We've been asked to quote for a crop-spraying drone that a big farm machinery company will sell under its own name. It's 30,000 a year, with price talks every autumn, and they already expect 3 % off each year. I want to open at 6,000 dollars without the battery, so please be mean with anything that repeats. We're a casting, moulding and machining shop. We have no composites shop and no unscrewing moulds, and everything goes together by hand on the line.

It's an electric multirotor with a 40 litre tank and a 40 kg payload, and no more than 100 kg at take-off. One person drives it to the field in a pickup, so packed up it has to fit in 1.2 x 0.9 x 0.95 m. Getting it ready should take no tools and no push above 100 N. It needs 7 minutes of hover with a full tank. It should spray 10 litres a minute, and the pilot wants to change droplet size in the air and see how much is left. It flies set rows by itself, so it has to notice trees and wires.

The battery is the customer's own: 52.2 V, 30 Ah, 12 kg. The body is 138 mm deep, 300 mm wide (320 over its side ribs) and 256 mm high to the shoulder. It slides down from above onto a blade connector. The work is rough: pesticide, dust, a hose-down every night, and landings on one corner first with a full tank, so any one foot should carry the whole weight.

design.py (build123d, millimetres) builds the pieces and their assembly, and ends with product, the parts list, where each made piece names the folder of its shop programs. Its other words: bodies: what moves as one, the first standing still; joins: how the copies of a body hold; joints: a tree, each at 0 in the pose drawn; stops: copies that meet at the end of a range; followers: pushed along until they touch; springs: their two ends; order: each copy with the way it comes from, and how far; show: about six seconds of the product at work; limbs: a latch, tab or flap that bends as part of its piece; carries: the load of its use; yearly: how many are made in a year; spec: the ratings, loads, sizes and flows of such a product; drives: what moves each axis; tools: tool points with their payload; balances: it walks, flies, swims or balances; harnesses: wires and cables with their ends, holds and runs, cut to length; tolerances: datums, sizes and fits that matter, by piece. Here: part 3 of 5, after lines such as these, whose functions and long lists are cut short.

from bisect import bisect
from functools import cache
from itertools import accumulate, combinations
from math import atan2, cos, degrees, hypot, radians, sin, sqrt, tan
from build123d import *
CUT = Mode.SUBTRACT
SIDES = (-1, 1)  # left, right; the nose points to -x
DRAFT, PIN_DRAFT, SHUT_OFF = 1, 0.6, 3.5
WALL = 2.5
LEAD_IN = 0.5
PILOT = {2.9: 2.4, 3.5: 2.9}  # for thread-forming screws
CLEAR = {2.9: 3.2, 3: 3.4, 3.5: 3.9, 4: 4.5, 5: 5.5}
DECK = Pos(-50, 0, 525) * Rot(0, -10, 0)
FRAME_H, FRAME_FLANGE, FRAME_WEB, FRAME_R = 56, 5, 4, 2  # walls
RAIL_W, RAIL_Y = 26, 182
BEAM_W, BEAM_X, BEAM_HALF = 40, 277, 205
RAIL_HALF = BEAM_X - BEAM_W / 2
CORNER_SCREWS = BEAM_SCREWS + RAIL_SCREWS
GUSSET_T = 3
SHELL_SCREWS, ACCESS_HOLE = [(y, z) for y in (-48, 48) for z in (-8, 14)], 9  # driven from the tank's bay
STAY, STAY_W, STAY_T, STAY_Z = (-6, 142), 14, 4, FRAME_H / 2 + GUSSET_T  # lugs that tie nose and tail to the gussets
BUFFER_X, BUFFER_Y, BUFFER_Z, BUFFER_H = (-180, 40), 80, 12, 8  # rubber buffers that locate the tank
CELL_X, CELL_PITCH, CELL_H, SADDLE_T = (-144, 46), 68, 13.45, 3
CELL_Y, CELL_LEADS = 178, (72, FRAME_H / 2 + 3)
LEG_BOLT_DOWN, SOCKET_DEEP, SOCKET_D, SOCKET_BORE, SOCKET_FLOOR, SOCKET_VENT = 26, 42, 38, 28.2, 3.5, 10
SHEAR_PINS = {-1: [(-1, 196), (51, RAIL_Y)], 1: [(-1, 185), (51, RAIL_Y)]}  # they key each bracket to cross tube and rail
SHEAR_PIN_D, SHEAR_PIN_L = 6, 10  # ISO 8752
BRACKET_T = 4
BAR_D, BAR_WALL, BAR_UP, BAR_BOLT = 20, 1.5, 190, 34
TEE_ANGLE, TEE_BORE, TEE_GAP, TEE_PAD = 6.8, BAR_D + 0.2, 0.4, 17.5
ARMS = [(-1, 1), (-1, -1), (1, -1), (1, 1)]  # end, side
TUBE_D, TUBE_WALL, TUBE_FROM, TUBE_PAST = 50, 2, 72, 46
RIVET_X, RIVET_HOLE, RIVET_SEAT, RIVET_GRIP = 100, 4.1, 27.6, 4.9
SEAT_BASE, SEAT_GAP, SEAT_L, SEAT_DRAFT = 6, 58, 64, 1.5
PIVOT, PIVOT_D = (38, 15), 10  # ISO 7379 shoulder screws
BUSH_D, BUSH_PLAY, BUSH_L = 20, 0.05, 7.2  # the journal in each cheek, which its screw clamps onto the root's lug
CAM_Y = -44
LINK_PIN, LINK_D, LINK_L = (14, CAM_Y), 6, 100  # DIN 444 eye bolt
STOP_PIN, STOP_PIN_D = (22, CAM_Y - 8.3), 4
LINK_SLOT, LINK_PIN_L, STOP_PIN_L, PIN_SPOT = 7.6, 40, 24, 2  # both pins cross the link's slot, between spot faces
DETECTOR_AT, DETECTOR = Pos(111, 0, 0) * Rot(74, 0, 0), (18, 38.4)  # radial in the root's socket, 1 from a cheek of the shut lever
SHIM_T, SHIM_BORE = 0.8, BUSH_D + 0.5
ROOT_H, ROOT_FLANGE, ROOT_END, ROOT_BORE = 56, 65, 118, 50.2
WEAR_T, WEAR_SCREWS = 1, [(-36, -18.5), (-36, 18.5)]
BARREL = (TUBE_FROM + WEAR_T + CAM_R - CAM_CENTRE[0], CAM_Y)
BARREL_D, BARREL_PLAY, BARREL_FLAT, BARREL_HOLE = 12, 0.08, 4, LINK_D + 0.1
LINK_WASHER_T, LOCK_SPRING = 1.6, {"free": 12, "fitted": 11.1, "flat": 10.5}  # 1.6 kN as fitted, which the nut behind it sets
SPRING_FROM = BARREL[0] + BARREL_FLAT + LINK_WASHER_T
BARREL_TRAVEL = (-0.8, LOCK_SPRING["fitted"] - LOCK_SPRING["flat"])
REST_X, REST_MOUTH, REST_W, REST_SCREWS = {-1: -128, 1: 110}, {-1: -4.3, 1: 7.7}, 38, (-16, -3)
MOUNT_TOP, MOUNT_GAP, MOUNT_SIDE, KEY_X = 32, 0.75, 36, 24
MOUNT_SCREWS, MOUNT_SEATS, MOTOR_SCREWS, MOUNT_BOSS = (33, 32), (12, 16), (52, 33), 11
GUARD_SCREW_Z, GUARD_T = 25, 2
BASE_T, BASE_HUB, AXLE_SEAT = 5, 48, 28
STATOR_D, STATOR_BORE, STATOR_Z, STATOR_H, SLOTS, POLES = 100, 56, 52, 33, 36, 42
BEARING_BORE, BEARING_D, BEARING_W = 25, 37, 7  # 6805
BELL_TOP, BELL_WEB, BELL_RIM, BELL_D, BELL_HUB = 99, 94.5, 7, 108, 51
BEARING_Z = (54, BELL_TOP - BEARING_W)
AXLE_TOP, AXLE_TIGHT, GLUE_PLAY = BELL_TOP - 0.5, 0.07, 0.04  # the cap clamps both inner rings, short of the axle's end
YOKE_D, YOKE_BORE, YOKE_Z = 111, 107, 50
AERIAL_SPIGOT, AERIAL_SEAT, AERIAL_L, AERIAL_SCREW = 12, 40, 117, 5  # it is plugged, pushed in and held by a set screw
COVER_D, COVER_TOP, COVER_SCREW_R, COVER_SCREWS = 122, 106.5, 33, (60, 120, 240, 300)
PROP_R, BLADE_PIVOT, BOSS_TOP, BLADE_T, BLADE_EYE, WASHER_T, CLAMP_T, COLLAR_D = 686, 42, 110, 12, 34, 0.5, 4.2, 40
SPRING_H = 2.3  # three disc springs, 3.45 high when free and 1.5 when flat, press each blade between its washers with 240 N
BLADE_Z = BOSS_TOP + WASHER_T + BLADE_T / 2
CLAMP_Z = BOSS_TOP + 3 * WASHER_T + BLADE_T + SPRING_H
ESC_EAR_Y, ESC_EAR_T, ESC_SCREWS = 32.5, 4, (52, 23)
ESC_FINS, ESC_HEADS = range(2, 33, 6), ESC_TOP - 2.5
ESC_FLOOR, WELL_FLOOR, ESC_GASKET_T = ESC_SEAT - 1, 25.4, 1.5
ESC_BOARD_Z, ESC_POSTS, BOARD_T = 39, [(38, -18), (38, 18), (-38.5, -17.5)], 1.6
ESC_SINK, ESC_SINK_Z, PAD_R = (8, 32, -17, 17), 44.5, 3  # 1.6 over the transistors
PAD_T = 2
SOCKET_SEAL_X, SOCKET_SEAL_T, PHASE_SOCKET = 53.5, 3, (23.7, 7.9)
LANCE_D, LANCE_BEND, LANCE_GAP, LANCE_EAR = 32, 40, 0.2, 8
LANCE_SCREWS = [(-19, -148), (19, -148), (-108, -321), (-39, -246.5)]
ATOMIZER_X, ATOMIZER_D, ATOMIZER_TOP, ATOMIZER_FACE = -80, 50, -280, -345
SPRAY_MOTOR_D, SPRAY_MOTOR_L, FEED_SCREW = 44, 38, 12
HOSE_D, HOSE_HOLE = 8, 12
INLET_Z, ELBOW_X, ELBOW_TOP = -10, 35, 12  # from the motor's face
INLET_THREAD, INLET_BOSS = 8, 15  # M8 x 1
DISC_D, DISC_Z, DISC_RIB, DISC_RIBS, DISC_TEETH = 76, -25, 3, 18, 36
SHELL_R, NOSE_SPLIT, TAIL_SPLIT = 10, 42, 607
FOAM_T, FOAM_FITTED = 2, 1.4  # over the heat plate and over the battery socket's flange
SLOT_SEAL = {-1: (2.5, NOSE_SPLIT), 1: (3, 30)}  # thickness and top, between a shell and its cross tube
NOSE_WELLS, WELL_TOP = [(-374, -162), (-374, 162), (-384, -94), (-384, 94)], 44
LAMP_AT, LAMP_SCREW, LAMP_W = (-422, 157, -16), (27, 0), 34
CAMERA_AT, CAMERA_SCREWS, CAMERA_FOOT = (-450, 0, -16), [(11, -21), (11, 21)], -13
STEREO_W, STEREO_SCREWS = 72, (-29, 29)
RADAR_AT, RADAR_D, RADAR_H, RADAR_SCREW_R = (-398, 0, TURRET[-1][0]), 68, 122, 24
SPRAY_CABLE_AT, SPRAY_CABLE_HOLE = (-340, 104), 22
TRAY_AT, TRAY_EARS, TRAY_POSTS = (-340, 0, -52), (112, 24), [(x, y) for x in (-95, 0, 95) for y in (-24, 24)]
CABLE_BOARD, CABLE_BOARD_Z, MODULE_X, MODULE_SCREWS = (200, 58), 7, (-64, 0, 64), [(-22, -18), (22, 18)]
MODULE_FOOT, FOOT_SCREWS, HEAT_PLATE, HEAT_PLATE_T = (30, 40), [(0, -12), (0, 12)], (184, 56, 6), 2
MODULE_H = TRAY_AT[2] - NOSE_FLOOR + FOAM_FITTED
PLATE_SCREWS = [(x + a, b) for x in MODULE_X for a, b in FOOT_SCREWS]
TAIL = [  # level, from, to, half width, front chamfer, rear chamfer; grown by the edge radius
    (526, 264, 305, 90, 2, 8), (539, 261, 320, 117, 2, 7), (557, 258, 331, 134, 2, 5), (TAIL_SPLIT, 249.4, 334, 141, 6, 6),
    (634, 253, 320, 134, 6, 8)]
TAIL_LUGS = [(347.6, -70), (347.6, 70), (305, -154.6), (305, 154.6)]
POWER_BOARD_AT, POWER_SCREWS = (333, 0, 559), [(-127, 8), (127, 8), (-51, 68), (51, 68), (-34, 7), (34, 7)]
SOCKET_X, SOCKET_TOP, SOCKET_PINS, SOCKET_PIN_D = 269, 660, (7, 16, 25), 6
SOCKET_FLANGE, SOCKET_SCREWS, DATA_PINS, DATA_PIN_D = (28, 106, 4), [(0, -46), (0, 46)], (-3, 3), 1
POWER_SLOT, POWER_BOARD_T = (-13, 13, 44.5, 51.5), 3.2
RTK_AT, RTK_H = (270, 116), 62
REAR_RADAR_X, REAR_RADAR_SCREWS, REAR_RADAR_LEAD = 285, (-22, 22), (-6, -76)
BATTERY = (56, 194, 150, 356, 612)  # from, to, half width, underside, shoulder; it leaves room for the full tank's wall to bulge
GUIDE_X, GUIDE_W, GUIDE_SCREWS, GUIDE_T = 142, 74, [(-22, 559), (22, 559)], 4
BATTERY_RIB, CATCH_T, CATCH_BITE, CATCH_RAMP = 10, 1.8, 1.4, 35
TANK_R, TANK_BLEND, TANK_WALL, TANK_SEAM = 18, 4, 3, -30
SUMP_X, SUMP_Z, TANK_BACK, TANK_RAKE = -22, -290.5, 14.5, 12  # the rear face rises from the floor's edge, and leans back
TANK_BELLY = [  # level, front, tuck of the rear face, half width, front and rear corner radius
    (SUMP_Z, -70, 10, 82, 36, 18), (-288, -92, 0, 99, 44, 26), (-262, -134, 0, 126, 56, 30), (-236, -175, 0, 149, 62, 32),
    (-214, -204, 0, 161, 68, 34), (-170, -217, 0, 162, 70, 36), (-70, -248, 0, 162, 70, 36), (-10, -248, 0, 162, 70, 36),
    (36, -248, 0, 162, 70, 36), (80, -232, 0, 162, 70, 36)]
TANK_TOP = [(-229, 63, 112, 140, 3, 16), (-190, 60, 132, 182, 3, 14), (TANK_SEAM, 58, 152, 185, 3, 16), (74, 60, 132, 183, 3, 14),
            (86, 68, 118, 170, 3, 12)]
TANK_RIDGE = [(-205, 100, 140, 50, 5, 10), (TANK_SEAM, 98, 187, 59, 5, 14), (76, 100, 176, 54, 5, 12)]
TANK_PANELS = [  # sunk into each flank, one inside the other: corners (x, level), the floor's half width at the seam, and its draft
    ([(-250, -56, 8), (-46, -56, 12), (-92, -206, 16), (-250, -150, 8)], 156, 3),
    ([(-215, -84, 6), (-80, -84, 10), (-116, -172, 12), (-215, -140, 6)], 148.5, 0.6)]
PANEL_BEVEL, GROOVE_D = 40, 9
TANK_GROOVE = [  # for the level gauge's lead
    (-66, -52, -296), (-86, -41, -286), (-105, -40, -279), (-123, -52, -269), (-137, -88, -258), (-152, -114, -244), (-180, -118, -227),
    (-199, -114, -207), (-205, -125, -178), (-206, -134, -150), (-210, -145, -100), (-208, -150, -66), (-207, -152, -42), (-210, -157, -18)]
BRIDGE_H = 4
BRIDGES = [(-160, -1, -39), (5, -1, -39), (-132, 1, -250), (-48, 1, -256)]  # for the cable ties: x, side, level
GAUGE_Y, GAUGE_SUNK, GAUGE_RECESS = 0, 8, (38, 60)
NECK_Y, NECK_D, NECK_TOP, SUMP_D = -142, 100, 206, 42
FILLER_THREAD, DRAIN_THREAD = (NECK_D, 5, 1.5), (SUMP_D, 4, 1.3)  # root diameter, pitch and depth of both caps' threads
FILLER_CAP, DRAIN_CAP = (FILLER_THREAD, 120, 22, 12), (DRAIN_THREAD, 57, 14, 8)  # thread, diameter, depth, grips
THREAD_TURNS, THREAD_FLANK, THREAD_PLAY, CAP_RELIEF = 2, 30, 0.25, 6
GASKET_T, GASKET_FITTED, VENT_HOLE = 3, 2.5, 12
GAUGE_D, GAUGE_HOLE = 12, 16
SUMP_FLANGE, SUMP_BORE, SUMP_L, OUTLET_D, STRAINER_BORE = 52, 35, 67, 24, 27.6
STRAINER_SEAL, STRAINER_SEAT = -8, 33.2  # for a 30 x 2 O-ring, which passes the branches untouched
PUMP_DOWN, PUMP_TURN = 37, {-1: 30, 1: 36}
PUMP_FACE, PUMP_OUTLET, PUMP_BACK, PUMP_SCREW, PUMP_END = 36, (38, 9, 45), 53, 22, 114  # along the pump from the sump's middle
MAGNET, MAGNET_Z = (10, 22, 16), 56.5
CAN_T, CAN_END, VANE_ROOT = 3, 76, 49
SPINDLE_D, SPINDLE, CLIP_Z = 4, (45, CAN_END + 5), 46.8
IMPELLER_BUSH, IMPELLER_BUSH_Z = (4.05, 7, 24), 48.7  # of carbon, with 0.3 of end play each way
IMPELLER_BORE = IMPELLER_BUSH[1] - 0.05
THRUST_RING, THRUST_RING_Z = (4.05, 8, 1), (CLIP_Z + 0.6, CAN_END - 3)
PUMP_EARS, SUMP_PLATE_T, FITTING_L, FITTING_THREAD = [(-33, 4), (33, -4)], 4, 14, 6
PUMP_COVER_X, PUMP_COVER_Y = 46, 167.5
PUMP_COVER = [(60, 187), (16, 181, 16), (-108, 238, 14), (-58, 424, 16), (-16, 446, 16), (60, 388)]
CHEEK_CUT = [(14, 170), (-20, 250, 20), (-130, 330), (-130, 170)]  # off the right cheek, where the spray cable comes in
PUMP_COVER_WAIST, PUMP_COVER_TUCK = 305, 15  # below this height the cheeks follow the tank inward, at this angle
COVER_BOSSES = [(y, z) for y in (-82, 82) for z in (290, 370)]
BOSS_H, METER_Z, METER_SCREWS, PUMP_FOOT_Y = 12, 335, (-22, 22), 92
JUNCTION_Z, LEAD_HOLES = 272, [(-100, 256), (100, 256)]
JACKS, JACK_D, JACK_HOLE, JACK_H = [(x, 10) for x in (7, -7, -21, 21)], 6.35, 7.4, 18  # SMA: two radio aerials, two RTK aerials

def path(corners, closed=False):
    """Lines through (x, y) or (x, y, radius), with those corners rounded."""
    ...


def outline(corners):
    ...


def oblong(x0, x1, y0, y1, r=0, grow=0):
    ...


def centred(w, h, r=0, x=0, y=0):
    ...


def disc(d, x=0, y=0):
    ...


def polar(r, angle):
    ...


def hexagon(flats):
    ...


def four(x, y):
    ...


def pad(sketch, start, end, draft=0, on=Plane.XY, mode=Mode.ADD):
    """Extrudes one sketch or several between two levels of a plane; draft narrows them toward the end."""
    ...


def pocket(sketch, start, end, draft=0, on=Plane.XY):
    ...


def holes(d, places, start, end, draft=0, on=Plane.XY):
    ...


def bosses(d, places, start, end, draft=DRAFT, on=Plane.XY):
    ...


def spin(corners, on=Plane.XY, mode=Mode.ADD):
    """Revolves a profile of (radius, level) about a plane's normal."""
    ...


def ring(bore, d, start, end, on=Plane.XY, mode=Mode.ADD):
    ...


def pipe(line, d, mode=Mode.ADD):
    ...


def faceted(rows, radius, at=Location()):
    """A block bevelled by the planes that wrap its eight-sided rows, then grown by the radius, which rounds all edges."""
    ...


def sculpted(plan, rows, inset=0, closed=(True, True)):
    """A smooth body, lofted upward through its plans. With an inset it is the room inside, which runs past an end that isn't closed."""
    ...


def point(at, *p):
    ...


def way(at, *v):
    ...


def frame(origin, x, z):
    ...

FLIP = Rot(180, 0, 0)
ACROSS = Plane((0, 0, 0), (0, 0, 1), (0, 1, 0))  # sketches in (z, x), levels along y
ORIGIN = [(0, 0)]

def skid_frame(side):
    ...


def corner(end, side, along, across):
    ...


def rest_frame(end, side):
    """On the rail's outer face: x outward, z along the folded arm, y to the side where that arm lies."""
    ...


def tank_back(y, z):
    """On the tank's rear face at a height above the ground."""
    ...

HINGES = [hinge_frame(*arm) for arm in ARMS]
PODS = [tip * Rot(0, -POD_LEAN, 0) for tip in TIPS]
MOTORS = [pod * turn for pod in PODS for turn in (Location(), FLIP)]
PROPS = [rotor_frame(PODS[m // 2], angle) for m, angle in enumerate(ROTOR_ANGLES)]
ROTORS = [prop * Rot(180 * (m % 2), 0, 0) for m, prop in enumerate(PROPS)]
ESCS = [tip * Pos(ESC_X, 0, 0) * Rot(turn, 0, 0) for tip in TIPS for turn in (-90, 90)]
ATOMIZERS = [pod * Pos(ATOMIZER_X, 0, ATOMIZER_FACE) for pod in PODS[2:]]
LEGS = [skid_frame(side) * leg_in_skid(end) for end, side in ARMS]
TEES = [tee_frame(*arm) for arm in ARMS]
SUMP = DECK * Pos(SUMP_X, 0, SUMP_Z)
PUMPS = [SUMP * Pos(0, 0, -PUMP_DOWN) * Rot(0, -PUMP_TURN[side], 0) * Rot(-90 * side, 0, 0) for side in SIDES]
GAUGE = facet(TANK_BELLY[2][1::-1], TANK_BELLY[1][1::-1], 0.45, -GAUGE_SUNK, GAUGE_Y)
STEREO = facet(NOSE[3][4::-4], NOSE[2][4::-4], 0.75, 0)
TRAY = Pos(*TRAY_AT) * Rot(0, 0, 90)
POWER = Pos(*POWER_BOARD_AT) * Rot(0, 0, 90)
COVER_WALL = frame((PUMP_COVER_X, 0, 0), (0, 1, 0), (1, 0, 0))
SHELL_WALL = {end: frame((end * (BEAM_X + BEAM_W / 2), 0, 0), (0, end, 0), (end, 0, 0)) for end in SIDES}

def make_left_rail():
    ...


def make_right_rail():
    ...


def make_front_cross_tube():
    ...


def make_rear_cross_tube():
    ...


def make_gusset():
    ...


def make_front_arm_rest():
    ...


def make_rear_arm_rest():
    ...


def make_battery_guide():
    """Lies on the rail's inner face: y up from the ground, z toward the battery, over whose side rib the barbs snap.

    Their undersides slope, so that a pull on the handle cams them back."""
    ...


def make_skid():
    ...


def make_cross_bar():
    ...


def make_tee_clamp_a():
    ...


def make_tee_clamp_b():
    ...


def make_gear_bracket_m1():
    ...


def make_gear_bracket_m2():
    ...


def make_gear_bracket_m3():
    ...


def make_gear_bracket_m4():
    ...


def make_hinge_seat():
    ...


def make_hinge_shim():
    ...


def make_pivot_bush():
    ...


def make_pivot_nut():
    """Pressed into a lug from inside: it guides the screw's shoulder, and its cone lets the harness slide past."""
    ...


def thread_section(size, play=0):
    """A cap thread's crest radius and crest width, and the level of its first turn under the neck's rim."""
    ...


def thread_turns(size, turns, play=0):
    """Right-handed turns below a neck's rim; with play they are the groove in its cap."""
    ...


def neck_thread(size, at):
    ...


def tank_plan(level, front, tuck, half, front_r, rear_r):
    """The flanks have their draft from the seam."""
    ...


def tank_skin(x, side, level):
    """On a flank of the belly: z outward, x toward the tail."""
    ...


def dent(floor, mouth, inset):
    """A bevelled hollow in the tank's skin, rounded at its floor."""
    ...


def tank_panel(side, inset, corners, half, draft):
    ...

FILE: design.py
@cache
def tank_body(inset):
    lengthwise = frame((0, 0, 0), (0, 0, 1), (1, 0, 0))
    recess, (floor, mouth) = GAUGE * Pos(0, inset / 4, -inset), (d + inset for d in GAUGE_RECESS)
    with BuildPart() as tank:
        add(faceted(TANK_TOP, TANK_R - inset, lengthwise))
        add(faceted(TANK_RIDGE, TANK_R - inset, lengthwise))
        fillet(tank.edges(Select.NEW), TANK_BLEND + inset)
        add(sculpted(tank_plan, TANK_BELLY, inset))
        fillet(tank.edges(Select.NEW), TANK_BLEND + inset)
        for side in SIDES:
            add(tank_panel(side, inset, *TANK_PANELS[0]), mode=CUT)
            fillet(tank.edges(Select.NEW), 2 * TANK_WALL - inset)
            add(tank_panel(side, inset, *TANK_PANELS[1]), mode=CUT)
        add(dent(recess * disc(floor), recess * Pos(0, -8, GAUGE_SUNK + 2) * disc(mouth), inset), mode=CUT)
        pipe(Edge.make_spline([Vector(p) for p in TANK_GROOVE]), GROOVE_D + 2 * inset, CUT)
        pad(disc(NECK_D - 2 * inset, TANK_SEAM, NECK_Y), 110, NECK_TOP)
        fillet(tank.edges(Select.NEW), TANK_BLEND + inset)
        if not inset:
            neck_thread(FILLER_THREAD, Pos(TANK_SEAM, NECK_Y, NECK_TOP))
    return tank.part


def make_tank():
    with BuildPart() as tank:
        add(tank_body(0))
        add(tank_body(TANK_WALL), mode=CUT)
        holes(OUTLET_D, [(SUMP_X, 0)], SUMP_Z, SUMP_Z + 10)
        holes(GAUGE_HOLE, ORIGIN, 0, -10, on=Plane(GAUGE))
    return tank.part


def cap_moulding(size, d, deep, grips):
    """Its sealing face is z = 0 and its skirt hangs down."""
    bore, skirt = size[0] / 2 - 0.4, size[0] / 2 + size[2] + 2.4
    with BuildPart() as cap:
        spin([(0, 0), (bore, 0), (bore + deep / 55, -deep), (d / 2, -deep), (d / 2 - 0.1, WALL - deep), (skirt + 0.5, WALL - deep),
              (skirt, WALL, 1), (0, WALL)])
        pad([Rot(0, 0, 360 / grips * k) * oblong(skirt - 1, d / 2 - 0.5, -1.6, 1.6, 1) for k in range(grips)], WALL - deep, 1, 1.5)
    return cap.part


def screw_cap(size, d, deep, grips):
    """The gasket springs into the thread's relief."""
    bore, crest = size[0] / 2 + THREAD_PLAY, thread_section(size, THREAD_PLAY)[0] + 0.1
    with BuildPart() as cap:
        add(cap_moulding(size, d, deep, grips))
        spin([(bore - 1, 0), (crest, 0), (crest, -CAP_RELIEF), (bore, -CAP_RELIEF), (bore, -deep), (bore - 1, -deep)], mode=CUT)
        for turn in thread_turns(size, range(-1, THREAD_TURNS + 2), THREAD_PLAY):
            add(Pos(0, 0, -GASKET_FITTED) * turn, mode=CUT)
    return cap.part


def make_filler_cap():
    with BuildPart() as cap:
        add(screw_cap(*FILLER_CAP))
        holes(VENT_HOLE, ORIGIN, 0, WALL)
    return cap.part


def make_drain_cap():
    return screw_cap(*DRAIN_CAP)


def cap_gasket(size):
    return make_sleeve(size[0] - 17, 2 * thread_section(size, THREAD_PLAY)[0] + 0.6, GASKET_T)


def make_filler_gasket():
    return cap_gasket(FILLER_THREAD)


def make_drain_gasket():
    return cap_gasket(DRAIN_THREAD)


def sump_bore():
    with BuildPart() as bore:
        spin([(0, -SUMP_L), (SUMP_BORE / 2 + 0.5, -SUMP_L), (SUMP_BORE / 2, STRAINER_SEAL - 8),
              (STRAINER_SEAT / 2 + 0.05, STRAINER_SEAL - 4),
              (STRAINER_SEAT / 2 - 0.05, -3), (0, -3)])
    return bore.part


def pump_ears(side):
    """Where a pump's two ears lie on the sump, as (z, x)."""
    return [(p.Z, p.X) for ear in PUMP_EARS for p in [point(SUMP.inverse() * PUMPS[side > 0], *ear, 0)]]


def sump_plate(side):
    """The flange on a branch, to which its pump is bolted."""
    z, x = pump_ears(side)[1]
    high, wide = max(round(z + PUMP_DOWN) + 6, 15), round(x) + 6
    with BuildPart() as plate:
        for end in SIDES:
            pad(centred(SUMP_PLATE_T + 1, 2 * high, 0, side * (PUMP_FACE + 0.5 - SUMP_PLATE_T / 2), -PUMP_DOWN), 0, end * wide, PIN_DRAFT,
                Plane.YZ)
        pad(centred(2 * high + 1, 2 * wide, 7, -PUMP_DOWN), 0, side * PUMP_FACE, on=ACROSS, mode=Mode.INTERSECT)
        holes(CLEAR[4], pump_ears(side), 0, side * PUMP_FACE, on=ACROSS)
    return plate.part

def make_sump():
    branch = Plane((0, 0, -PUMP_DOWN), (0, 0, 1), (0, 1, 0))
    with BuildPart() as sump:
        spin([(0, 0), (SUMP_FLANGE / 2, 0), (SUMP_FLANGE / 2, -3), (SUMP_D / 2, -4), (SUMP_D / 2, -SUMP_L), (0, -SUMP_L)])
        pad(disc(27), -PUMP_FACE, PUMP_FACE, on=branch)
        add([sump_plate(side) for side in SIDES])
        neck_thread(DRAIN_THREAD, Pos(0, 0, -SUMP_L) * FLIP)
        add(sump_bore(), mode=CUT)
        holes(OUTLET_D, ORIGIN, -3, 0)
        holes(20, ORIGIN, -PUMP_FACE, PUMP_FACE, on=branch)
        for side in SIDES:
            holes(23.2, ORIGIN, side * PUMP_FACE, side * (PUMP_FACE - 2.4), on=branch)  # for a 20 x 2 O-ring
    return sump.part


def make_tank_boss():
    with BuildPart() as boss:
        spin([(0, 0), (9.9, 0), (10, 2), (4.4, 2, 1), (4.1, BOSS_H), (0, BOSS_H)])
        holes(PILOT[3.5], ORIGIN, BOSS_H, 1, PIN_DRAFT)
    return boss.part


def make_tie_bridge():
    with BuildPart() as bridge:
        pad(centred(17, 9, 2), 0, BRIDGE_H, 5)
        pocket(centred(5, 12), 0, BRIDGE_H / 2, 5)
    return bridge.part


OUTLET = Plane((0, *PUMP_OUTLET[1:]), (0, 1, 0), (1, 0, 0))


def outlet_bore():
    with BuildPart() as bore:
        bosses(5.8, ORIGIN, PUMP_OUTLET[0], 17, 0.6, OUTLET)
    return bore.part


@cache
def pump_housing_moulding():
    reach, _, level = PUMP_OUTLET
    with BuildPart() as housing:
        spin([(0, PUMP_FACE - 12), (9.78, PUMP_FACE - 12), (9.92, PUMP_FACE, 0.8), (26.3, PUMP_FACE, 2), (26.5, level), (26.3, PUMP_BACK),
              (0, PUMP_BACK)])
        for z in (PUMP_FACE + 4, PUMP_BACK):
            bosses(10.4, four(PUMP_SCREW, PUMP_SCREW), level, z)
        pad(Rot(0, 0, degrees(atan2(*PUMP_EARS[1][::-1]))) * centred(64, 4), level, PUMP_FACE, DRAFT)
        bosses(9.6, PUMP_EARS, level, PUMP_FACE)
        spin([(0, 0), (5.5, 0), (5.5, reach - 11), (7, reach - 9), (7, reach), (0, reach)], OUTLET)
        spin([(0, PUMP_FACE - 12), (6.7, PUMP_FACE - 12), (7, PUMP_FACE + 3), (22.7, PUMP_FACE + 3, 1), (23, PUMP_BACK - 1.2),
              (25, PUMP_BACK - 1.2), (25, PUMP_BACK), (0, PUMP_BACK)], mode=CUT)
        add(outlet_bore(), mode=CUT)
        holes(CLEAR[4], four(PUMP_SCREW, PUMP_SCREW), PUMP_FACE, PUMP_BACK)
        holes(CLEAR[4], PUMP_EARS, PUMP_FACE, level, PIN_DRAFT)
    return housing.part


def make_pump_housing():
    with BuildPart() as housing:
        add(pump_housing_moulding())
        holes(INLET_THREAD - 1, ORIGIN, PUMP_OUTLET[0], PUMP_OUTLET[0] - FITTING_THREAD - 3.5, on=OUTLET)
        holes(INLET_THREAD, ORIGIN, PUMP_OUTLET[0], PUMP_OUTLET[0] - FITTING_THREAD - 2, on=OUTLET)
    return housing.part


def make_pump_can():
    with BuildPart() as can:
        pad(centred(2 * PUMP_SCREW + 11, 2 * PUMP_SCREW + 11, 5.5), PUMP_BACK, PUMP_BACK + CAN_T, 2)
        bosses(27.6, ORIGIN, PUMP_BACK + CAN_T, CAN_END)
        bosses(9, ORIGIN, CAN_END, CAN_END + 7)
        holes(24.4, ORIGIN, PUMP_BACK, CAN_END - 2, DRAFT)
        holes(SPINDLE_D, ORIGIN, *SPINDLE)
        holes(CLEAR[4], four(PUMP_SCREW, PUMP_SCREW), PUMP_BACK, CAN_END)
    return can.part


@cache
def impeller_moulding():
    front, back = PUMP_FACE + 3.5, VANE_ROOT + WALL
    with BuildPart() as impeller:
        spin([(3, VANE_ROOT), (21, VANE_ROOT), (21, back), (6.2, back), (6.1, MAGNET_Z), (MAGNET[0] / 2, MAGNET_Z),
              (MAGNET[0] / 2, MAGNET_Z + MAGNET[2]), (3.2, MAGNET_Z + MAGNET[2])])
        vane = outline([(7, 0), (15, 2, 12), (19.5, 6.5), (20.2, 4.6), (15.8, 0.2, 14), (7, -2)])
        pad([Rot(0, 0, 60 * k) * vane for k in range(6)], VANE_ROOT, front, DRAFT)
    return impeller.part


def make_impeller():
    with BuildPart() as impeller:
        add(impeller_moulding())
        holes(IMPELLER_BORE, ORIGIN, VANE_ROOT, CAN_END)
    return impeller.part


def pump_cover_body(inset):
    """The cover, filled and untrimmed: its cheeks spread toward the front."""
    y = PUMP_COVER_Y + 1 - inset
    half = [(y - (PUMP_COVER_WAIST - 150) * tan(radians(PUMP_COVER_TUCK)), 150, 16), (y, PUMP_COVER_WAIST, 200), (y, 480, 16)]
    with BuildPart() as body:
        pad(outline(half + [(-a, z, r) for a, z, r in half[::-1]]), -120, PUMP_COVER_X - inset, DRAFT, Plane.YZ)
        fillet(body.edges().group_by(Axis.X)[-1], 12 - inset)
    return body.part


def cover_wells(inset, mode):
    """The wells that reach from the pump cover to the bosses on the tank."""
    for place in COVER_BOSSES:
        spin([(0, BOSS_H + inset), (7 - inset, BOSS_H + inset), (10 - inset, BOSS_H + 40), (0, BOSS_H + 40)],
             Plane(tank_back(*place)), mode)


def make_pump_cover():
    with BuildPart() as room:
        add(pump_cover_body(WALL))
        cover_wells(0, CUT)
    with BuildPart() as cover:
        add(pump_cover_body(0))
        add(room.part, mode=CUT)
        cover_wells(WALL, CUT)
        pad(outline(PUMP_COVER), -200, 200, on=Plane.XZ, mode=Mode.INTERSECT)
        pocket(outline(CHEEK_CUT), -110, -200, on=Plane.XZ)
        seats = [tuple(point(tank_back(*place), 0, 0, BOSS_H + WALL / 2))[1:] for place in COVER_BOSSES]
        holes(CLEAR[4], seats, 0, -60, on=Plane(COVER_WALL))
        pocket([centred(36, 40, 8, *p) for p in LEAD_HOLES], 0, -WALL, on=Plane(COVER_WALL))
        holes(CLEAR[4], [(y, z) for y in METER_SCREWS for z in (METER_Z, JUNCTION_Z)] + [(side * PUMP_FOOT_Y, PUMPS[0].position.Z)
                for side in SIDES], 0, -WALL, on=Plane(COVER_WALL))
    return cover.part


# Standard parts and bought units

def make_sleeve(bore, d, length):
    with BuildPart() as sleeve:
        ring(bore, d, 0, length)
    return sleeve.part


def shank(d, length):
    return [(0, -length), (0.38 * d, -length), (d / 2, 0.12 * d - length), (d / 2, 0)]


def make_cap_screw(d, length):
    head, key = {3: (5.5, 2.5), 4: (7, 3), 5: (8.5, 4)}[d]
    with BuildPart() as screw:
        spin([*shank(d, length), (head / 2, 0), (head / 2, 0.9 * d), (0.45 * head, d), (0, d)])
        pocket(hexagon(key), d, 0.45 * d)
    return screw.part


def make_button_screw(d, length):
    with BuildPart() as screw:
        spin([*shank(d, length), (0.95 * d, 0), (0.95 * d, 0.1 * d), (0.75 * d, 0.36 * d), (0.4 * d, 0.55 * d), (0, 0.55 * d)])
        pocket(hexagon(0.5 * d + 0.5), 0.55 * d, 0.15 * d)
    return screw.part


def make_set_screw(d, length):
    with BuildPart() as screw:
        spin([*shank(d, length), (0, 0)])
        pocket(hexagon(d / 2), 0, -d / 2)
    return screw.part


def make_tapping_screw(d, length):
    with BuildPart() as screw:
        spin([(0, -length), (0.1 * d, -length), (d / 2, 0.8 * d - length), (d / 2, 0), (0.95 * d, 0), (0.95 * d, 0.48 * d),
              (0.62 * d, 0.83 * d), (0, 0.83 * d)])
        pocket([centred(d, 0.22 * d), centred(0.22 * d, d)], 0.83 * d, 0.38 * d)
    return screw.part


def make_shoulder_screw(length):
    with BuildPart() as screw:
        spin([*shank(8, length + 13)[:3], (4, -length), (PIVOT_D / 2 - 0.02, -length), (PIVOT_D / 2 - 0.02, 0), (8, 0), (8, 6.4),
              (7.4, 7), (0, 7)])
        pocket(hexagon(5), 7, 3)
    return screw.part


def make_nut(d, flats, height, collar=0):
    with BuildPart() as nut:
        pad(hexagon(flats), 0, height)
        if collar:
            bosses(0.94 * flats, ORIGIN, height, collar, 15)
        holes(d, ORIGIN, 0, height + collar)
    return nut.part


def make_spring_pin(d, length):
    with BuildPart() as pin:
        spin([(0.3 * d, 0), (0.45 * d, 0), (d / 2, d / 5), (d / 2, length - d / 5), (0.45 * d, length), (0.3 * d, length)])
        pocket(oblong(0, d, -0.2, 0.2), 0, length)
    return pin.part


def make_disc_springs(bore, d, thick, layers, height):
    """A stack of cones that face each other; the first stands on its rim."""
    step = height / layers
    with BuildPart() as stack:
        for k in range(layers):
            cone = [(bore / 2, step - thick), (d / 2 - 0.6, 0), (d / 2, 0), (d / 2, thick), (bore / 2 + 0.6, step), (bore / 2, step)]
            spin([(r, k * step + (step - z if k % 2 else z)) for r, z in cone])
    return stack.part


def make_rivet(grip):
    with BuildPart() as rivet:
        spin([(0, 2.4), (2.6, 2.4, 3.6), (3.5, 0), (2, 0), (2, -grip), (3.5, -grip), (2.6, -grip - 2.4, 3.6), (0, -grip - 2.4)])
    return rivet.part


def make_o_ring(bore, cord):
    with BuildPart() as seal:
        Torus((bore + cord) / 2, cord / 2)
    return seal.part


def make_eye_bolt():
    with BuildPart() as bolt:
        pad(disc(14), -3.5, 3.5)
        pad(disc(LINK_D), 5, LINK_L, on=Plane.YZ)
        holes(LINK_D + 0.1, ORIGIN, -4, 4)
    return bolt.part


def make_arm_detector():
    with BuildPart() as detector:
        pad(disc(5), *DETECTOR)
    return detector.part


def make_stator():
    top = STATOR_Z + STATOR_H
    turns = [Rot(0, 0, 360 / SLOTS * k) for k in range(SLOTS)]
    with BuildPart() as stator:
        ring(STATOR_BORE + GLUE_PLAY, STATOR_D, STATOR_Z, top)
        pad([turn * oblong(36, 47.5, -2.8, 2.8) for turn in turns], STATOR_Z - 4.5, top + 4.5)
    return stator.part


def make_magnet_ring():
    with BuildPart() as magnets:
        ring(STATOR_D + 1.2, YOKE_BORE - 0.1, STATOR_Z, STATOR_Z + STATOR_H)
        pocket([Rot(0, 0, 360 / POLES * k) * oblong(49, 52.6, -0.6, 0.6) for k in range(POLES)], STATOR_Z, STATOR_Z + STATOR_H)
    return magnets.part


def make_thermal_pad():
    with BuildPart() as sheet:
        pad(oblong(*ESC_SINK, PAD_R), ESC_SINK_Z - PAD_T, ESC_SINK_Z)
    return sheet.part


def make_radio_aerial():
    r = AERIAL_SPIGOT / 2 - 0.05
    with BuildPart() as aerial:
        spin([(0, -10), (r - LEAD_IN, -10), (r, LEAD_IN - 10), (r, 0), (12, 0), (12, 6), (9.5, 14), (5.5, AERIAL_L, 4), (0, AERIAL_L)])
        ring(AERIAL_SPIGOT - 1.6, AERIAL_SPIGOT, -AERIAL_SCREW - 2, 2 - AERIAL_SCREW, mode=CUT)
    return aerial.part


def make_rtk_aerial():
    with BuildPart() as aerial:
        spin([(0, -10), (6, -10), (6, 0), (13, 0), (12, RTK_H - 30), (17.5, RTK_H - 24), (17, RTK_H, 8), (0, RTK_H)])
    return aerial.part


def make_atomizer_motor():
    with BuildPart() as motor:
        pad(disc(SPRAY_MOTOR_D), 0, SPRAY_MOTOR_L)
        ring(SPRAY_MOTOR_D - 2.4, ATOMIZER_D, 18, 21, mode=CUT)
        holes(5.1, ORIGIN, 0, 20)
        holes(3, [(0, s * FEED_SCREW) for s in SIDES], 0, 7)
    return motor.part


def make_atomizer_shaft():
    with BuildPart() as shaft:
        pad(disc(5), 19.9, DISC_Z - 3)
        pocket(oblong(2, 3, -3, 3), -13, DISC_Z - 3)
        holes(3, ORIGIN, DISC_Z - 3, DISC_Z + 5)
    return shaft.part


def make_elbow():
    line = Plane.XZ.location * path([(10, INLET_Z), (ELBOW_X, INLET_Z, 7), (ELBOW_X, ELBOW_TOP)])
    with BuildPart() as elbow:
        pipe(line, 13)
        ring(INLET_THREAD, 14, 10, 20, Plane((0, 0, INLET_Z), z_dir=(1, 0, 0)), CUT)
        pipe(line, 5.5, CUT)
    return elbow.part


def pump_motor(side):
    """The foot points to the pump cover."""
    face = PUMP_BACK + CAN_T
    pump = PUMPS[side > 0]
    foot = Plane((0, 0, PUMP_FOOT_Y), (0, 0, 1), way(pump.inverse(), 1, 0, 0))
    reach = PUMP_COVER_X - WALL - pump.position.X
    with BuildPart() as motor:
        pad(centred(2 * PUMP_SCREW + 11, 2 * PUMP_SCREW + 11, 5.5), face, face + 10)
        spin([(0, face), (24, face), (24, face + 20), (25, face + 22), (25, PUMP_END, 4), (0, PUMP_END)])
        pad(centred(22, 14, 3), 0, reach, on=foot)
        holes(4, ORIGIN, reach, reach - 10, on=foot)
        holes(4, four(PUMP_SCREW, PUMP_SCREW), face, face + 10)
        holes(42, ORIGIN, face, CAN_END + 13)
        holes(8.1, ORIGIN, face, CAN_END + 30)
    return motor.part


def make_pump_rotor():
    with BuildPart() as rotor:
        spin([(14.5, PUMP_BACK + 4), (20, PUMP_BACK + 4), (20, CAN_END + 12), (4, CAN_END + 12), (4, CAN_END + 29.9), (0, CAN_END + 29.9),
              (0, CAN_END + 8), (14.5, CAN_END + 8)])
    return rotor.part


def make_pump_spindle():
    with BuildPart() as spindle:
        pad(disc(SPINDLE_D), *SPINDLE)
        ring(3.2, SPINDLE_D, CLIP_Z, THRUST_RING_Z[0], mode=CUT)
    return spindle.part


def make_spindle_clip():
    with BuildPart() as clip:
        ring(3.2, 7.3, CLIP_Z, THRUST_RING_Z[0])
        pocket(oblong(-4, 0, -1.55, 1.55), CLIP_Z, THRUST_RING_Z[0])
    return clip.part


def make_hose_fitting():
    with BuildPart() as fitting:
        pad(hexagon(12), 0, 6)
        spin([(0, -FITTING_THREAD), (INLET_THREAD / 2, -FITTING_THREAD), (INLET_THREAD / 2, 0), (5.9, 0), (5.9, FITTING_L - 1.5),
              (6.5, FITTING_L - 1.5), (6.5, FITTING_L), (0, FITTING_L)])
        holes(5.5, ORIGIN, -FITTING_THREAD, FITTING_L)
        holes(HOSE_D, ORIGIN, 2, FITTING_L)
    return fitting.part


def make_strainer():
    """An O-ring seals it in the sump; its foot sinks into the drain cap's gasket."""
    with BuildPart() as strainer:
        ring(STRAINER_BORE, 31, -SUMP_L, -3)
        ring(30, STRAINER_SEAT - 0.6, STRAINER_SEAL - 3, -3)
        ring(30, STRAINER_SEAT, STRAINER_SEAL - 1.3, STRAINER_SEAL + 1.3, mode=CUT)
        for z in range(6 - SUMP_L, -20, 17):
            pocket([Rot(0, 0, 45 * k) * centred(40, 7) for k in range(4)], z, z + 14)  # the mesh in these windows is left out
    return strainer.part


def make_flow_meter():
    ports = [(side * PUMP_OUTLET[2], -12) for side in SIDES]
    with BuildPart() as meter:
        pad(centred(116, 44, 6), 0, -22)
        bosses(14, ports, -32, 32, 0, Plane.XZ)
        holes(6, ports, -32, 32, on=Plane.XZ)
        for end in SIDES:
            holes(HOSE_D, ports, end * 32, end * 18, on=Plane.XZ)
        holes(4, [(y, 0) for y in METER_SCREWS], 0, -10)
    return meter.part


def make_tank_buffer():
    with BuildPart() as buffer:
        spin([*shank(4, FRAME_WEB), (7.5, 0), (7.5, 2), (4, BUFFER_H, 3), (0, BUFFER_H)])
    return buffer.part


def make_level_gauge():
    with BuildPart() as gauge:
        spin([(0, -22), (GAUGE_D / 2, -22, 3), (GAUGE_D / 2, 1.5), (16, 1.5), (16, 4), (10, 6), (9, 14), (0, 14)])
    return gauge.part


def make_gauge_grommet():
    bore, r = GAUGE_D / 2 - 0.3, GAUGE_HOLE / 2 + 0.3
    with BuildPart() as grommet:
        spin([(bore, 1.5), (12, 1.5), (12, 0), (r, 0), (r, -5), (r - 1, -7), (bore, -7)])
    return grommet.part


def make_cable_grommet():
    r = SPRAY_CABLE_HOLE / 2 + 0.3
    with BuildPart() as grommet:
        spin([(2.9, -1.5), (r + 2, -1.5), (r + 2, 0), (r, 0), (r, 7), (r - 1, 8), (9, 8), (7, 1), (2.9, 1)])
    return grommet.part


def make_vent_valve():
    with BuildPart() as valve:
        spin([(1.5, -6), (5.5, -6), (6.3, -4), (6.3, 0), (11, 0), (10, 5, 2), (1.5, 5)])
    return valve.part


def make_tank_adapter():
    with BuildPart() as module:
        pad(centred(84, 50, 4), 0, 18, 2)
        bosses(9, four(39, 22), 0, 16)
        pad(centred(38, 26, 1, -12), 18, 19)
        holes(4, [(x, 0) for x in METER_SCREWS], 0, 10)
    return module.part


def make_load_cell():
    with BuildPart() as cell:
        pad(centred(CELL_PITCH + 12, 17, 5), 0, 4)
        spin([(0, 4), (8, 4), (8, 9), (4, 9), (2, CELL_H - SADDLE_T), (0, CELL_H - SADDLE_T)])
        holes(CLEAR[4], [(s * CELL_PITCH / 2, 0) for s in SIDES], 0, 4)
    return cell.part


def make_cell_saddle():
    """Rocks on the load cell's button and spreads the load over the tank's thin wall."""
    with BuildPart() as saddle:
        pad(centred(CELL_PITCH - 12, 20, 4), -SADDLE_T, 0)
    return saddle.part


def make_module():
    with BuildPart() as module:
        pad(centred(58, 52, 4), 0, -24)
        pad(centred(*MODULE_FOOT, 4), -24, -MODULE_H)
        holes(3, FOOT_SCREWS, -MODULE_H, 8 - MODULE_H)
        pad(centred(26, 6), 0, CABLE_BOARD_Z - 2.1)  # the socket for a 2 x 12 header of 2 mm pitch
        pocket([centred(22.5, 0.5, 0, 0, row) for row in SIDES], CABLE_BOARD_Z, 0)
        holes(3, MODULE_SCREWS, 0, -8)
    return module.part


def make_radio_module():
    """Its four SMA jacks stand up through tray and board."""
    with BuildPart() as module:
        add(make_module())
        bosses(JACK_D, JACKS, 0, JACK_H, 0)
        holes(4.6, JACKS, JACK_H, JACK_H - 2)
    return module.part


def make_work_lamp():
    high = NOSE_SPLIT - LAMP_AT[2]
    with BuildPart() as lamp:
        pad(oblong(-4, 20, -LAMP_W / 2, LAMP_W / 2), high, 0, SHUT_OFF)
        pocket(centred(60, 60), high, high - 0.4)
        pad(oblong(10, LAMP_SCREW[0] + 6, -7, 7, 3), 0, WALL)
        loft([Pos(0, 0, -10) * oblong(-13, -0.4, -20, 20, 2.5), Pos(0, 0, high + 1) * oblong(-6, -0.4, -20, 20, 2.5)])
        holes(24, [(0, 8), (0, 40)], -14, -5.5, 25, Plane.YZ)
        holes(CLEAR[3.5], [LAMP_SCREW], 0, WALL)
    return lamp.part


def make_camera_mount():
    with BuildPart() as mount:
        pad([oblong(15, 26, -30, 30, 3), *[oblong(x - 4, 20, y - 6, y + 6, 3) for x, y in CAMERA_SCREWS]], CAMERA_FOOT, CAMERA_FOOT + 2)
        for y in (-13.5, 10.5):
            pad(outline([(-5, -5, 4), (16, CAMERA_FOOT), (26, CAMERA_FOOT), (26, 6), (-5, 6, 4)]), y, y + 3, on=Plane.XZ)
        pad(oblong(17, 30, -13.5, 13.5), CAMERA_FOOT, 8)
        pad(outline([(3, -17.8), (17, -17.8), (17, 15.6), (-13, 15.6)]), -14.3, 14.3, on=Plane.XZ)  # a niche that closes the nose's notch
        pocket(oblong(-14, 13, -15.8, 13), -10.5, 10.5, on=Plane.XZ)
        holes(4.1, ORIGIN, -14, 14, on=Plane.XZ)
        holes(CLEAR[2.9], CAMERA_SCREWS, CAMERA_FOOT, 0)
    return mount.part


def make_camera_head():
    with BuildPart() as head:
        spin([(0, -13.4), (2, -13.4), (2, -10.4), (12, -10.4, 3), (12, 10.4, 3), (2, 10.4), (2, 13.4), (0, 13.4)], Plane.XZ)
        pad(disc(12), 0, -14, on=Plane.YZ)
        holes(9, ORIGIN, -14, -13, on=Plane.YZ)
    return head.part


def make_stereo_camera():
    with BuildPart() as camera:
        pad(centred(STEREO_W, 28, 9), 0, 10, 15)
        holes(13, [(side * 21, 0) for side in SIDES], 10, 8.5, 20)
        holes(4, [(x, 0) for x in STEREO_SCREWS], 0, 7)
    return camera.part


UPRIGHT = Plane(Rot(0, 10, 0))  # plumb, seen from the deck


def make_radar_base():
    with BuildPart() as base:
        spin([(0, -10), (RADAR_D / 2 + 3, -10), (RADAR_D / 2, 20), (RADAR_D / 2, 34), (0, 34)], UPRIGHT)
        split(bisect_by=Plane.XY)
        holes(39, ORIGIN, 0, 1)
        holes(4, [polar(RADAR_SCREW_R, 120 * k) for k in range(3)], 0, 10)
    return base.part


def make_radome():
    with BuildPart() as dome:
        spin([(0, 34), (RADAR_D / 2, 34, 1), (RADAR_D / 2 - 0.5, RADAR_H, 8), (0, RADAR_H)], UPRIGHT)
    return dome.part


def make_rear_radar():
    with BuildPart() as radar:
        loft([centred(42, 90, 8), Pos(-4, 0, -20) * centred(32, 84, 8)])
        fillet(radar.edges().group_by(Axis.Z)[0], 5)
        holes(4, [(0, y) for y in REAR_RADAR_SCREWS], 0, -10)
    return radar.part


SOCKET_SEAT = TAIL[-1][0] + SHELL_R - WALL - POWER_BOARD_AT[2] - POWER_BOARD_T


def make_battery_socket():
    """Its flange is screwed up against the tail hood, which so takes the plugging force off the solder."""
    high = SOCKET_TOP - POWER_BOARD_AT[2] - POWER_BOARD_T
    with BuildPart() as socket:
        pad(centred(18, 64, 3), 0, high)
        chamfer(socket.edges().group_by(Axis.Z)[-1], 1)
        pocket([centred(10, 2, 0, 0, y) for y in range(-24, 25, 8)], high, high - 12)
        pad(centred(*SOCKET_FLANGE), SOCKET_SEAT - 9, SOCKET_SEAT - FOAM_FITTED)
        bosses(8, SOCKET_SCREWS, SOCKET_SEAT - FOAM_FITTED, SOCKET_SEAT, 0)
        holes(4, SOCKET_SCREWS, SOCKET_SEAT, SOCKET_SEAT - 7)
    return socket.part


def make_battery():
    x0, x1, half, floor, top = BATTERY
    middle = (x0 + x1) / 2
    with BuildPart() as battery:
        pad(oblong(x0, x1, -half, half, 14), floor, top)
        chamfer(battery.edges().group_by(Axis.Z)[-1], 5)
        pad(centred(GUIDE_W - 7.6, 2 * (half + BATTERY_RIB), 3, GUIDE_X), floor + 4, top)
        pocket([centred(6, 8, 0, x, y) for x in (x0, x1) for y in range(-105, 106, 30)], floor + 25, top - 90)
        pad(oblong(x0 + 12, x1 - 6, -78, 78, 14), top, top + 26, 10)
        pad(outline([(x1 - 40, top), (x1 - 6, top), (x1 + 6, SOCKET_TOP - 14), (SOCKET_X + 16, SOCKET_TOP - 14),
                     (SOCKET_X + 16, SOCKET_TOP + 12, 8),
                     (x1 - 30, SOCKET_TOP + 12, 12)]), -40, 40, on=Plane.XZ)
        pocket(centred(22, 68, 3, SOCKET_X), SOCKET_TOP - 14, SOCKET_TOP + 2)  # its blades float, so the guides alone locate the pack
        pad(outline([(-66, top), (-58, top + 72, 14), (58, top + 72, 14), (66, top), (52, top), (46, top + 58, 6), (-46, top + 58, 6),
                     (-52, top)]),
            middle - 12, middle + 12, on=Plane.YZ)
    return battery.part


# Where the copies stand

def on(frames, places=ORIGIN, z=0, turn=Location()):
    """For each frame, the places (x, y) at level z."""
    return [at * Pos(*p, z) * turn for at in (frames if isinstance(frames, list) else [frames]) for p in places]


def both_ways(frames, turn=FLIP):
    return [at * t for at in frames for t in (Location(), turn)]


def under_and_over(level, turn):
    return [DECK * Pos(*corner(end, side, *p), level) * turn for end, side in ARMS for p in CORNER_SCREWS]


def blades(*motors):
    return [PROPS[m] * Rot(0, 0, turn) * Pos(BLADE_PIVOT, 0, BLADE_Z * (-1) ** m) for m in motors for turn in (0, 180)]


def around(places, r, angles, z, turn=Location()):
    return on(places, [polar(r, a) for a in angles], z, turn)


def ledge_slope(x):
    """The draft of the tank's ledge, ahead of its seam or behind it."""
    (x0, z0, *_), (x1, z1, *_) = TANK_TOP[1:3] if x < TANK_SEAM else TANK_TOP[2:4]
    return degrees(atan2(z1 - z0, x1 - x0))


BLADE_KINDS = {"Upper blade CCW": (0, 4), "Upper blade CW": (2, 6), "Lower blade CCW": (3, 7), "Lower blade CW": (1, 5)}
PIVOTS = [(BLADE_PIVOT, 0), (-BLADE_PIVOT, 0)]
MOUNTS = both_ways(PODS, Rot(0, 180, 0))
GUARDS = both_ways(PODS)
FLANGES = [hinge * Plane.YZ.offset(TUBE_FROM).location for hinge in HINGES]
CELLS = [DECK * Pos(x, side * CELL_Y, FRAME_H / 2) for side in SIDES for x in CELL_X]
RESTS = {end: [rest_frame(end, side) for side in SIDES] for end in SIDES}
GUIDES = [frame((GUIDE_X, side * (RAIL_Y - RAIL_W / 2), 0), (side, 0, 0), (0, -side, 0)) for side in SIDES]
LEG_BOLTS = [leg * Pos(0, 0, -LEG_BOLT_DOWN) * Rot(0, -90 * end, 0) for leg, (end, _) in zip(LEGS, ARMS)]
TEE_BOLTS = [(0, 0), polar(BAR_BOLT, TEE_ANGLE)]
LAMPS = [DECK * Pos(LAMP_AT[0], side * LAMP_AT[1], LAMP_AT[2]) for side in SIDES]
CAMERA, RADAR = DECK * Pos(*CAMERA_AT), DECK * Pos(*RADAR_AT)
TAIL_FLOOR, TAIL_TOP = TAIL[0][0] - SHELL_R, TAIL[-1][0] + SHELL_R
RTKS = [Pos(RTK_AT[0], side * RTK_AT[1], TAIL_TOP) for side in SIDES]
SOCKET = Pos(SOCKET_X, 0, POWER_BOARD_AT[2] + POWER_BOARD_T)
FILLER, DRAIN = DECK * Pos(TANK_SEAM, NECK_Y, NECK_TOP + GASKET_FITTED), SUMP * Pos(0, 0, -SUMP_L - GASKET_FITTED) * FLIP
TANK_BOSSES = [tank_back(*p) for p in COVER_BOSSES]
TIE_BRIDGES = [tank_skin(*p) for p in BRIDGES]
METER = COVER_WALL * Pos(0, METER_Z, -WALL)
JUNCTION = COVER_WALL * Pos(0, JUNCTION_Z, 0)
OUTWARD, SIDEWAYS = Rot(0, 90, 0), Rot(-90, 0, 0)

AT = {
    "Gusset": [DECK * frame((end * BEAM_X, 0, (FRAME_H + GUSSET_T) / 2), (-end, 0, 0), (0, 0, -end * side)) for end, side in ARMS],
    "Gusset screw": under_and_over(FRAME_H / 2 + GUSSET_T, Location()),
    "Bracket screw": under_and_over(-FRAME_H / 2 - BRACKET_T, FLIP),
    "Shear pin": on(DECK, [corner(end, side, *p) for end, side in ARMS for p in SHEAR_PINS[end]], SHEAR_PIN_L - BRACKET_T - FRAME_H / 2, FLIP),
    "Skid": [skid_frame(side) for side in SIDES],
    "Leg bolt": on(LEG_BOLTS, z=SOCKET_D / 2 - 0.9),
    "Leg nut": on(LEG_BOLTS, z=0.9 - SOCKET_D / 2, turn=FLIP),
    "Cross bar": [frame((tee.position.X, 0, tee.position.Z), (0, 1, 0), way(tee, 0, 0, 1)) for tee in (TEES[0], TEES[3])],
    "Tee bolt": on(TEES, TEE_BOLTS, TEE_PAD),
    "Tee nut": on(TEES, TEE_BOLTS, -TEE_PAD, FLIP),
    "Rest screw": [rest * Pos(4, y, 0) * OUTWARD for end in SIDES for rest in RESTS[end] for y in REST_SCREWS],
    "Tank buffer": [DECK * Pos(x, side * (RAIL_Y - RAIL_W / 2), BUFFER_Z) * Rot(90 * side, 0, 0) for side in SIDES for x in BUFFER_X]
    + on(DECK, [(-RAIL_HALF, side * BUFFER_Y) for side in SIDES], BUFFER_Z, OUTWARD),
    "Guide screw": on(GUIDES, GUIDE_SCREWS, GUIDE_T),
    "Cell saddle": [cell * Pos(0, 0, CELL_H) * Rot(0, -ledge_slope(x), 0) for cell, x in zip(CELLS, 2 * CELL_X)],
    "Cell screw": on(CELLS, [(s * CELL_PITCH / 2, 0) for s in SIDES], 4),
    "Hinge shim": [hinge * Pos(0, 0, z) for hinge in HINGES for z in (SEAT_GAP / 2 - SHIM_T, -SEAT_GAP / 2)],
    "Pivot nut": both_ways(on(HINGES, [PIVOT])),
    "Pivot bush": on(both_ways(on(HINGES, [PIVOT])), z=ROOT_H / 2),
    "Hinge bolt": on(both_ways(on(HINGES, [PIVOT])), z=ROOT_H / 2 + BUSH_L),
    "Wear plate": on(FLANGES),
    "Wear plate screw": on(FLANGES, WEAR_SCREWS, WEAR_T),
    "Arm detector": [hinge * DETECTOR_AT for hinge in HINGES],
    "Link pin": on(HINGES, [LINK_PIN], -LINK_PIN_L / 2),
    "Stop pin": on(HINGES, [STOP_PIN], -STOP_PIN_L / 2),
    "Lock link": on(HINGES, [LINK_PIN]),
    "Lock barrel": on(HINGES, [BARREL]),
    "Stop nut": on(HINGES, [(BARREL[0] + BARREL_TRAVEL[0] - (BARREL_D - BARREL_PLAY) / 2 - 3.2, CAM_Y)], 0, OUTWARD),
    "Link washer": on(HINGES, [(SPRING_FROM - LINK_WASHER_T, CAM_Y)], 0, OUTWARD),
    "Lock spring": on(HINGES, [(SPRING_FROM, CAM_Y)], 0, OUTWARD),
    "Link nut": on(HINGES, [(SPRING_FROM + LOCK_SPRING["fitted"], CAM_Y)], 0, OUTWARD * Rot(0, 0, 30)),
    "Lock lever": on(HINGES, [BARREL]),
    "Rivet": on(both_ways(HINGES), [(RIVET_X, RIVET_SEAT)], 0, SIDEWAYS),
    "Mount screw": on(MOUNTS, four(*MOUNT_SCREWS)[:2], MOUNT_SEATS[0]),
    "Motor screw": on(MOTORS, four(*MOTOR_SCREWS), MOUNT_TOP + BASE_T),
    "Inner ring": [motor * Pos(0, 0, z) for motor in MOTORS for z in BEARING_Z],
    "Outer ring": [rotor * Pos(0, 0, z) for rotor in ROTORS for z in BEARING_Z],
    "Inner spacer": on(MOTORS, z=BEARING_Z[0] + BEARING_W),
    "Outer spacer": on(ROTORS, z=BEARING_Z[0] + BEARING_W),

    "Bearing cap": on(MOTORS[::2], z=BELL_TOP),
    "Aerial adapter": on(MOTORS[1:4:2], z=BELL_TOP),
    "Lance adapter": on(MOTORS[5::2], z=BELL_TOP),
    "Cover screw": around(ROTORS, COVER_SCREW_R, COVER_SCREWS, BELL_TOP + 1.6),
    "Inner blade washer": on(ROTORS, PIVOTS, BOSS_TOP),
    "Outer blade washer": on(ROTORS, PIVOTS, CLAMP_Z - SPRING_H - 2 * WASHER_T),
    "Spring seat": on(ROTORS, PIVOTS, CLAMP_Z - SPRING_H - WASHER_T),
    "Blade spring": on(ROTORS, PIVOTS, CLAMP_Z - SPRING_H),
    "Blade bolt": on(ROTORS, PIVOTS, CLAMP_Z + CLAMP_T),
    "Guard screw": [guard * Pos(0, MOUNT_SIDE + 2, s * GUARD_SCREW_Z) * SIDEWAYS for guard in GUARDS for s in SIDES],
    "ESC clamp screw": on(ESCS, [(0, ESC_EAR_Y)], ESC_EAR_T),
    "ESC board": on(ESCS, z=ESC_BOARD_Z),
    "ESC gasket": on(ESCS, z=ESC_FLOOR),
    "Socket seal": on([esc * Plane.YZ.location for esc in ESCS], z=SOCKET_SEAL_X),
    "ESC board screw": on(ESCS, ESC_POSTS, ESC_BOARD_Z + BOARD_T),
    "ESC case screw": on(ESCS, four(*ESC_SCREWS), ESC_HEADS),
    "Radio aerial": on(MOTORS[1:4:2], z=BELL_TOP + AERIAL_SEAT),
    "Aerial screw": on(MOTORS[1:4:2], [(AERIAL_SPIGOT / 2 - 0.8 + 6, 0)], BELL_TOP + AERIAL_SEAT - AERIAL_SCREW, OUTWARD),
    "Lance screw": on([pod * Plane.XZ.location for pod in PODS[2:]], LANCE_SCREWS, LANCE_EAR),
    "Feed screw": on(ATOMIZERS, [(0, s * FEED_SCREW) for s in SIDES], -WALL, FLIP),
    "Disc screw": on(ATOMIZERS, z=DISC_Z - 8, turn=FLIP),
    "Shell insert": on([DECK * SHELL_WALL[end] for end in SIDES], SHELL_SCREWS, 0, FLIP),
    "Shell screw": on([DECK * SHELL_WALL[end] for end in SIDES], SHELL_SCREWS, -FRAME_WEB, FLIP),
    "Nose seal": both_ways([DECK * SHELL_WALL[-1] * Pos(0, 0, SLOT_SEAL[-1][0] / 2 - 0.3)], Rot(0, 180, 0)),
    "Tail seal": both_ways([DECK * SHELL_WALL[1] * Pos(0, 0, SLOT_SEAL[1][0] / 2 - 0.3)], Rot(0, 180, 0)),
    "Plate screw": on(DECK * TRAY, PLATE_SCREWS, -MODULE_H - HEAT_PLATE_T, FLIP),
    "Socket screw": on(SOCKET, SOCKET_SCREWS, SOCKET_SEAT + WALL),
    "Stay screw": on(DECK, [corner(*arm, *STAY) for arm in ARMS], STAY_Z + STAY_T),
    "Module screw": on(DECK * TRAY, [(x + a, b) for x in MODULE_X for a, b in MODULE_SCREWS], 2),
    "Cable board screw": on(DECK * TRAY, TRAY_POSTS, CABLE_BOARD_Z + BOARD_T),
    "Tray screw": on(DECK * TRAY, four(*TRAY_EARS), WALL),
    "Lamp screw": on(LAMPS, [LAMP_SCREW], WALL),
    "Camera screw": on(CAMERA, CAMERA_SCREWS, CAMERA_FOOT + 2),
    "Stereo screw": on(DECK * STEREO, [(x, 0) for x in STEREO_SCREWS], -WALL, FLIP),
    "Radar screw": around(RADAR, RADAR_SCREW_R, (0, 120, 240), -WALL, FLIP),
    "Nose screw": on(DECK, NOSE_WELLS, WELL_TOP - WALL, FLIP),
    "Power board screw": on(POWER, POWER_SCREWS, POWER_BOARD_T),
    "Rear radar screw": on(Location(), [(REAR_RADAR_X, y) for y in REAR_RADAR_SCREWS], TAIL_FLOOR + WALL),
    "Aerial nut": on(RTKS, z=-WALL, turn=FLIP),
    "Tail screw": on(Location(), TAIL_LUGS, TAIL_SPLIT + WALL),
    "Boss screw": on(TANK_BOSSES, z=BOSS_H + WALL),
    "Pump screw": on(PUMPS, four(PUMP_SCREW, PUMP_SCREW), PUMP_FACE + 4, FLIP),
    "Impeller magnet": on(PUMPS, z=MAGNET_Z),
    "Impeller bush": on(PUMPS, z=IMPELLER_BUSH_Z),
    "Thrust ring": [pump * Pos(0, 0, z) for pump in PUMPS for z in THRUST_RING_Z],
    "Hose fitting": on(PUMPS, [PUMP_OUTLET[:2]], PUMP_OUTLET[2], OUTWARD),
    "Sump bolt": on(PUMPS, PUMP_EARS, PUMP_OUTLET[2]),
    "Sump nut": on(PUMPS, PUMP_EARS, PUMP_FACE - SUMP_PLATE_T + 0.25, FLIP),
    "Inlet seal": on(PUMPS, z=PUMP_FACE - 1.2),
    "Pump seal": on(PUMPS, z=PUMP_BACK - 0.6),
    "Meter screw": on(COVER_WALL, [(y, METER_Z) for y in METER_SCREWS]),
    "Adapter screw": on(JUNCTION, [(y, 0) for y in METER_SCREWS], -WALL, FLIP),
    "Pump foot screw": on(COVER_WALL, [(side * PUMP_FOOT_Y, PUMPS[0].position.Z) for side in SIDES]),
}


def copies(piece, places):
    return [Part(piece.wrapped.Moved(place.wrapped)) for place in places]


if __name__ == "__main__":
    assembly = Compound(children=[
        DECK * Pos(0, -RAIL_Y, 0) * make_left_rail(),  # Left rail-1
        DECK * Pos(0, RAIL_Y, 0) * make_right_rail(),  # Right rail-1
        DECK * Pos(-BEAM_X, 0, 0) * make_front_cross_tube(),  # Front cross tube-1
        DECK * Pos(BEAM_X, 0, 0) * make_rear_cross_tube(),  # Rear cross tube-1
        *copies(make_gusset(), AT["Gusset"]),  # Gusset
        *copies(make_button_screw(5, 8), AT["Gusset screw"]),  # Gusset screw
        *copies(make_tank_buffer(), AT["Tank buffer"]),  # Tank buffer
        *copies(make_front_arm_rest(), RESTS[-1]),  # Front arm rest
        *copies(make_rear_arm_rest(), RESTS[1]),  # Rear arm rest
        *copies(make_button_screw(4, 8), AT["Rest screw"]),  # Rest screw
        *copies(make_battery_guide(), GUIDES),  # Battery guide
        *copies(make_button_screw(4, 8), AT["Guide screw"]),  # Guide screw
        Location() * make_battery(),  # Battery-1
        LEGS[0] * make_gear_bracket_m1(),  # Gear bracket M1-1
        LEGS[1] * make_gear_bracket_m2(),  # Gear bracket M2-1
        LEGS[2] * make_gear_bracket_m3(),  # Gear bracket M3-1
        LEGS[3] * make_gear_bracket_m4(),  # Gear bracket M4-1
        *copies(make_cap_screw(5, 10), AT["Bracket screw"]),  # Bracket screw
        *copies(make_spring_pin(SHEAR_PIN_D, SHEAR_PIN_L), AT["Shear pin"]),  # Shear pin
        *copies(make_skid(), AT["Skid"]),  # Skid
        *copies(make_cap_screw(5, 45), AT["Leg bolt"]),  # Leg bolt
        *copies(make_nut(5, 8, 4.7, 6.2), AT["Leg nut"]),  # Leg nut
        *copies(make_cross_bar(), AT["Cross bar"]),  # Cross bar
        *copies(make_tee_clamp_a(), TEES),  # Tee clamp A
        *copies(make_tee_clamp_b(), TEES),  # Tee clamp B
        *copies(make_button_screw(4, 40), AT["Tee bolt"]),  # Tee bolt
        *copies(make_nut(4, 7, 3.2, 5), AT["Tee nut"]),  # Tee nut
        *copies(make_hinge_seat(), HINGES),  # Hinge seat
        *copies(make_hinge_shim(), AT["Hinge shim"]),  # Hinge shim
        *copies(make_shoulder_screw(12), AT["Hinge bolt"]),  # Hinge bolt
        *copies(make_pivot_bush(), AT["Pivot bush"]),  # Pivot bush
        *copies(make_pivot_nut(), AT["Pivot nut"]),  # Pivot nut
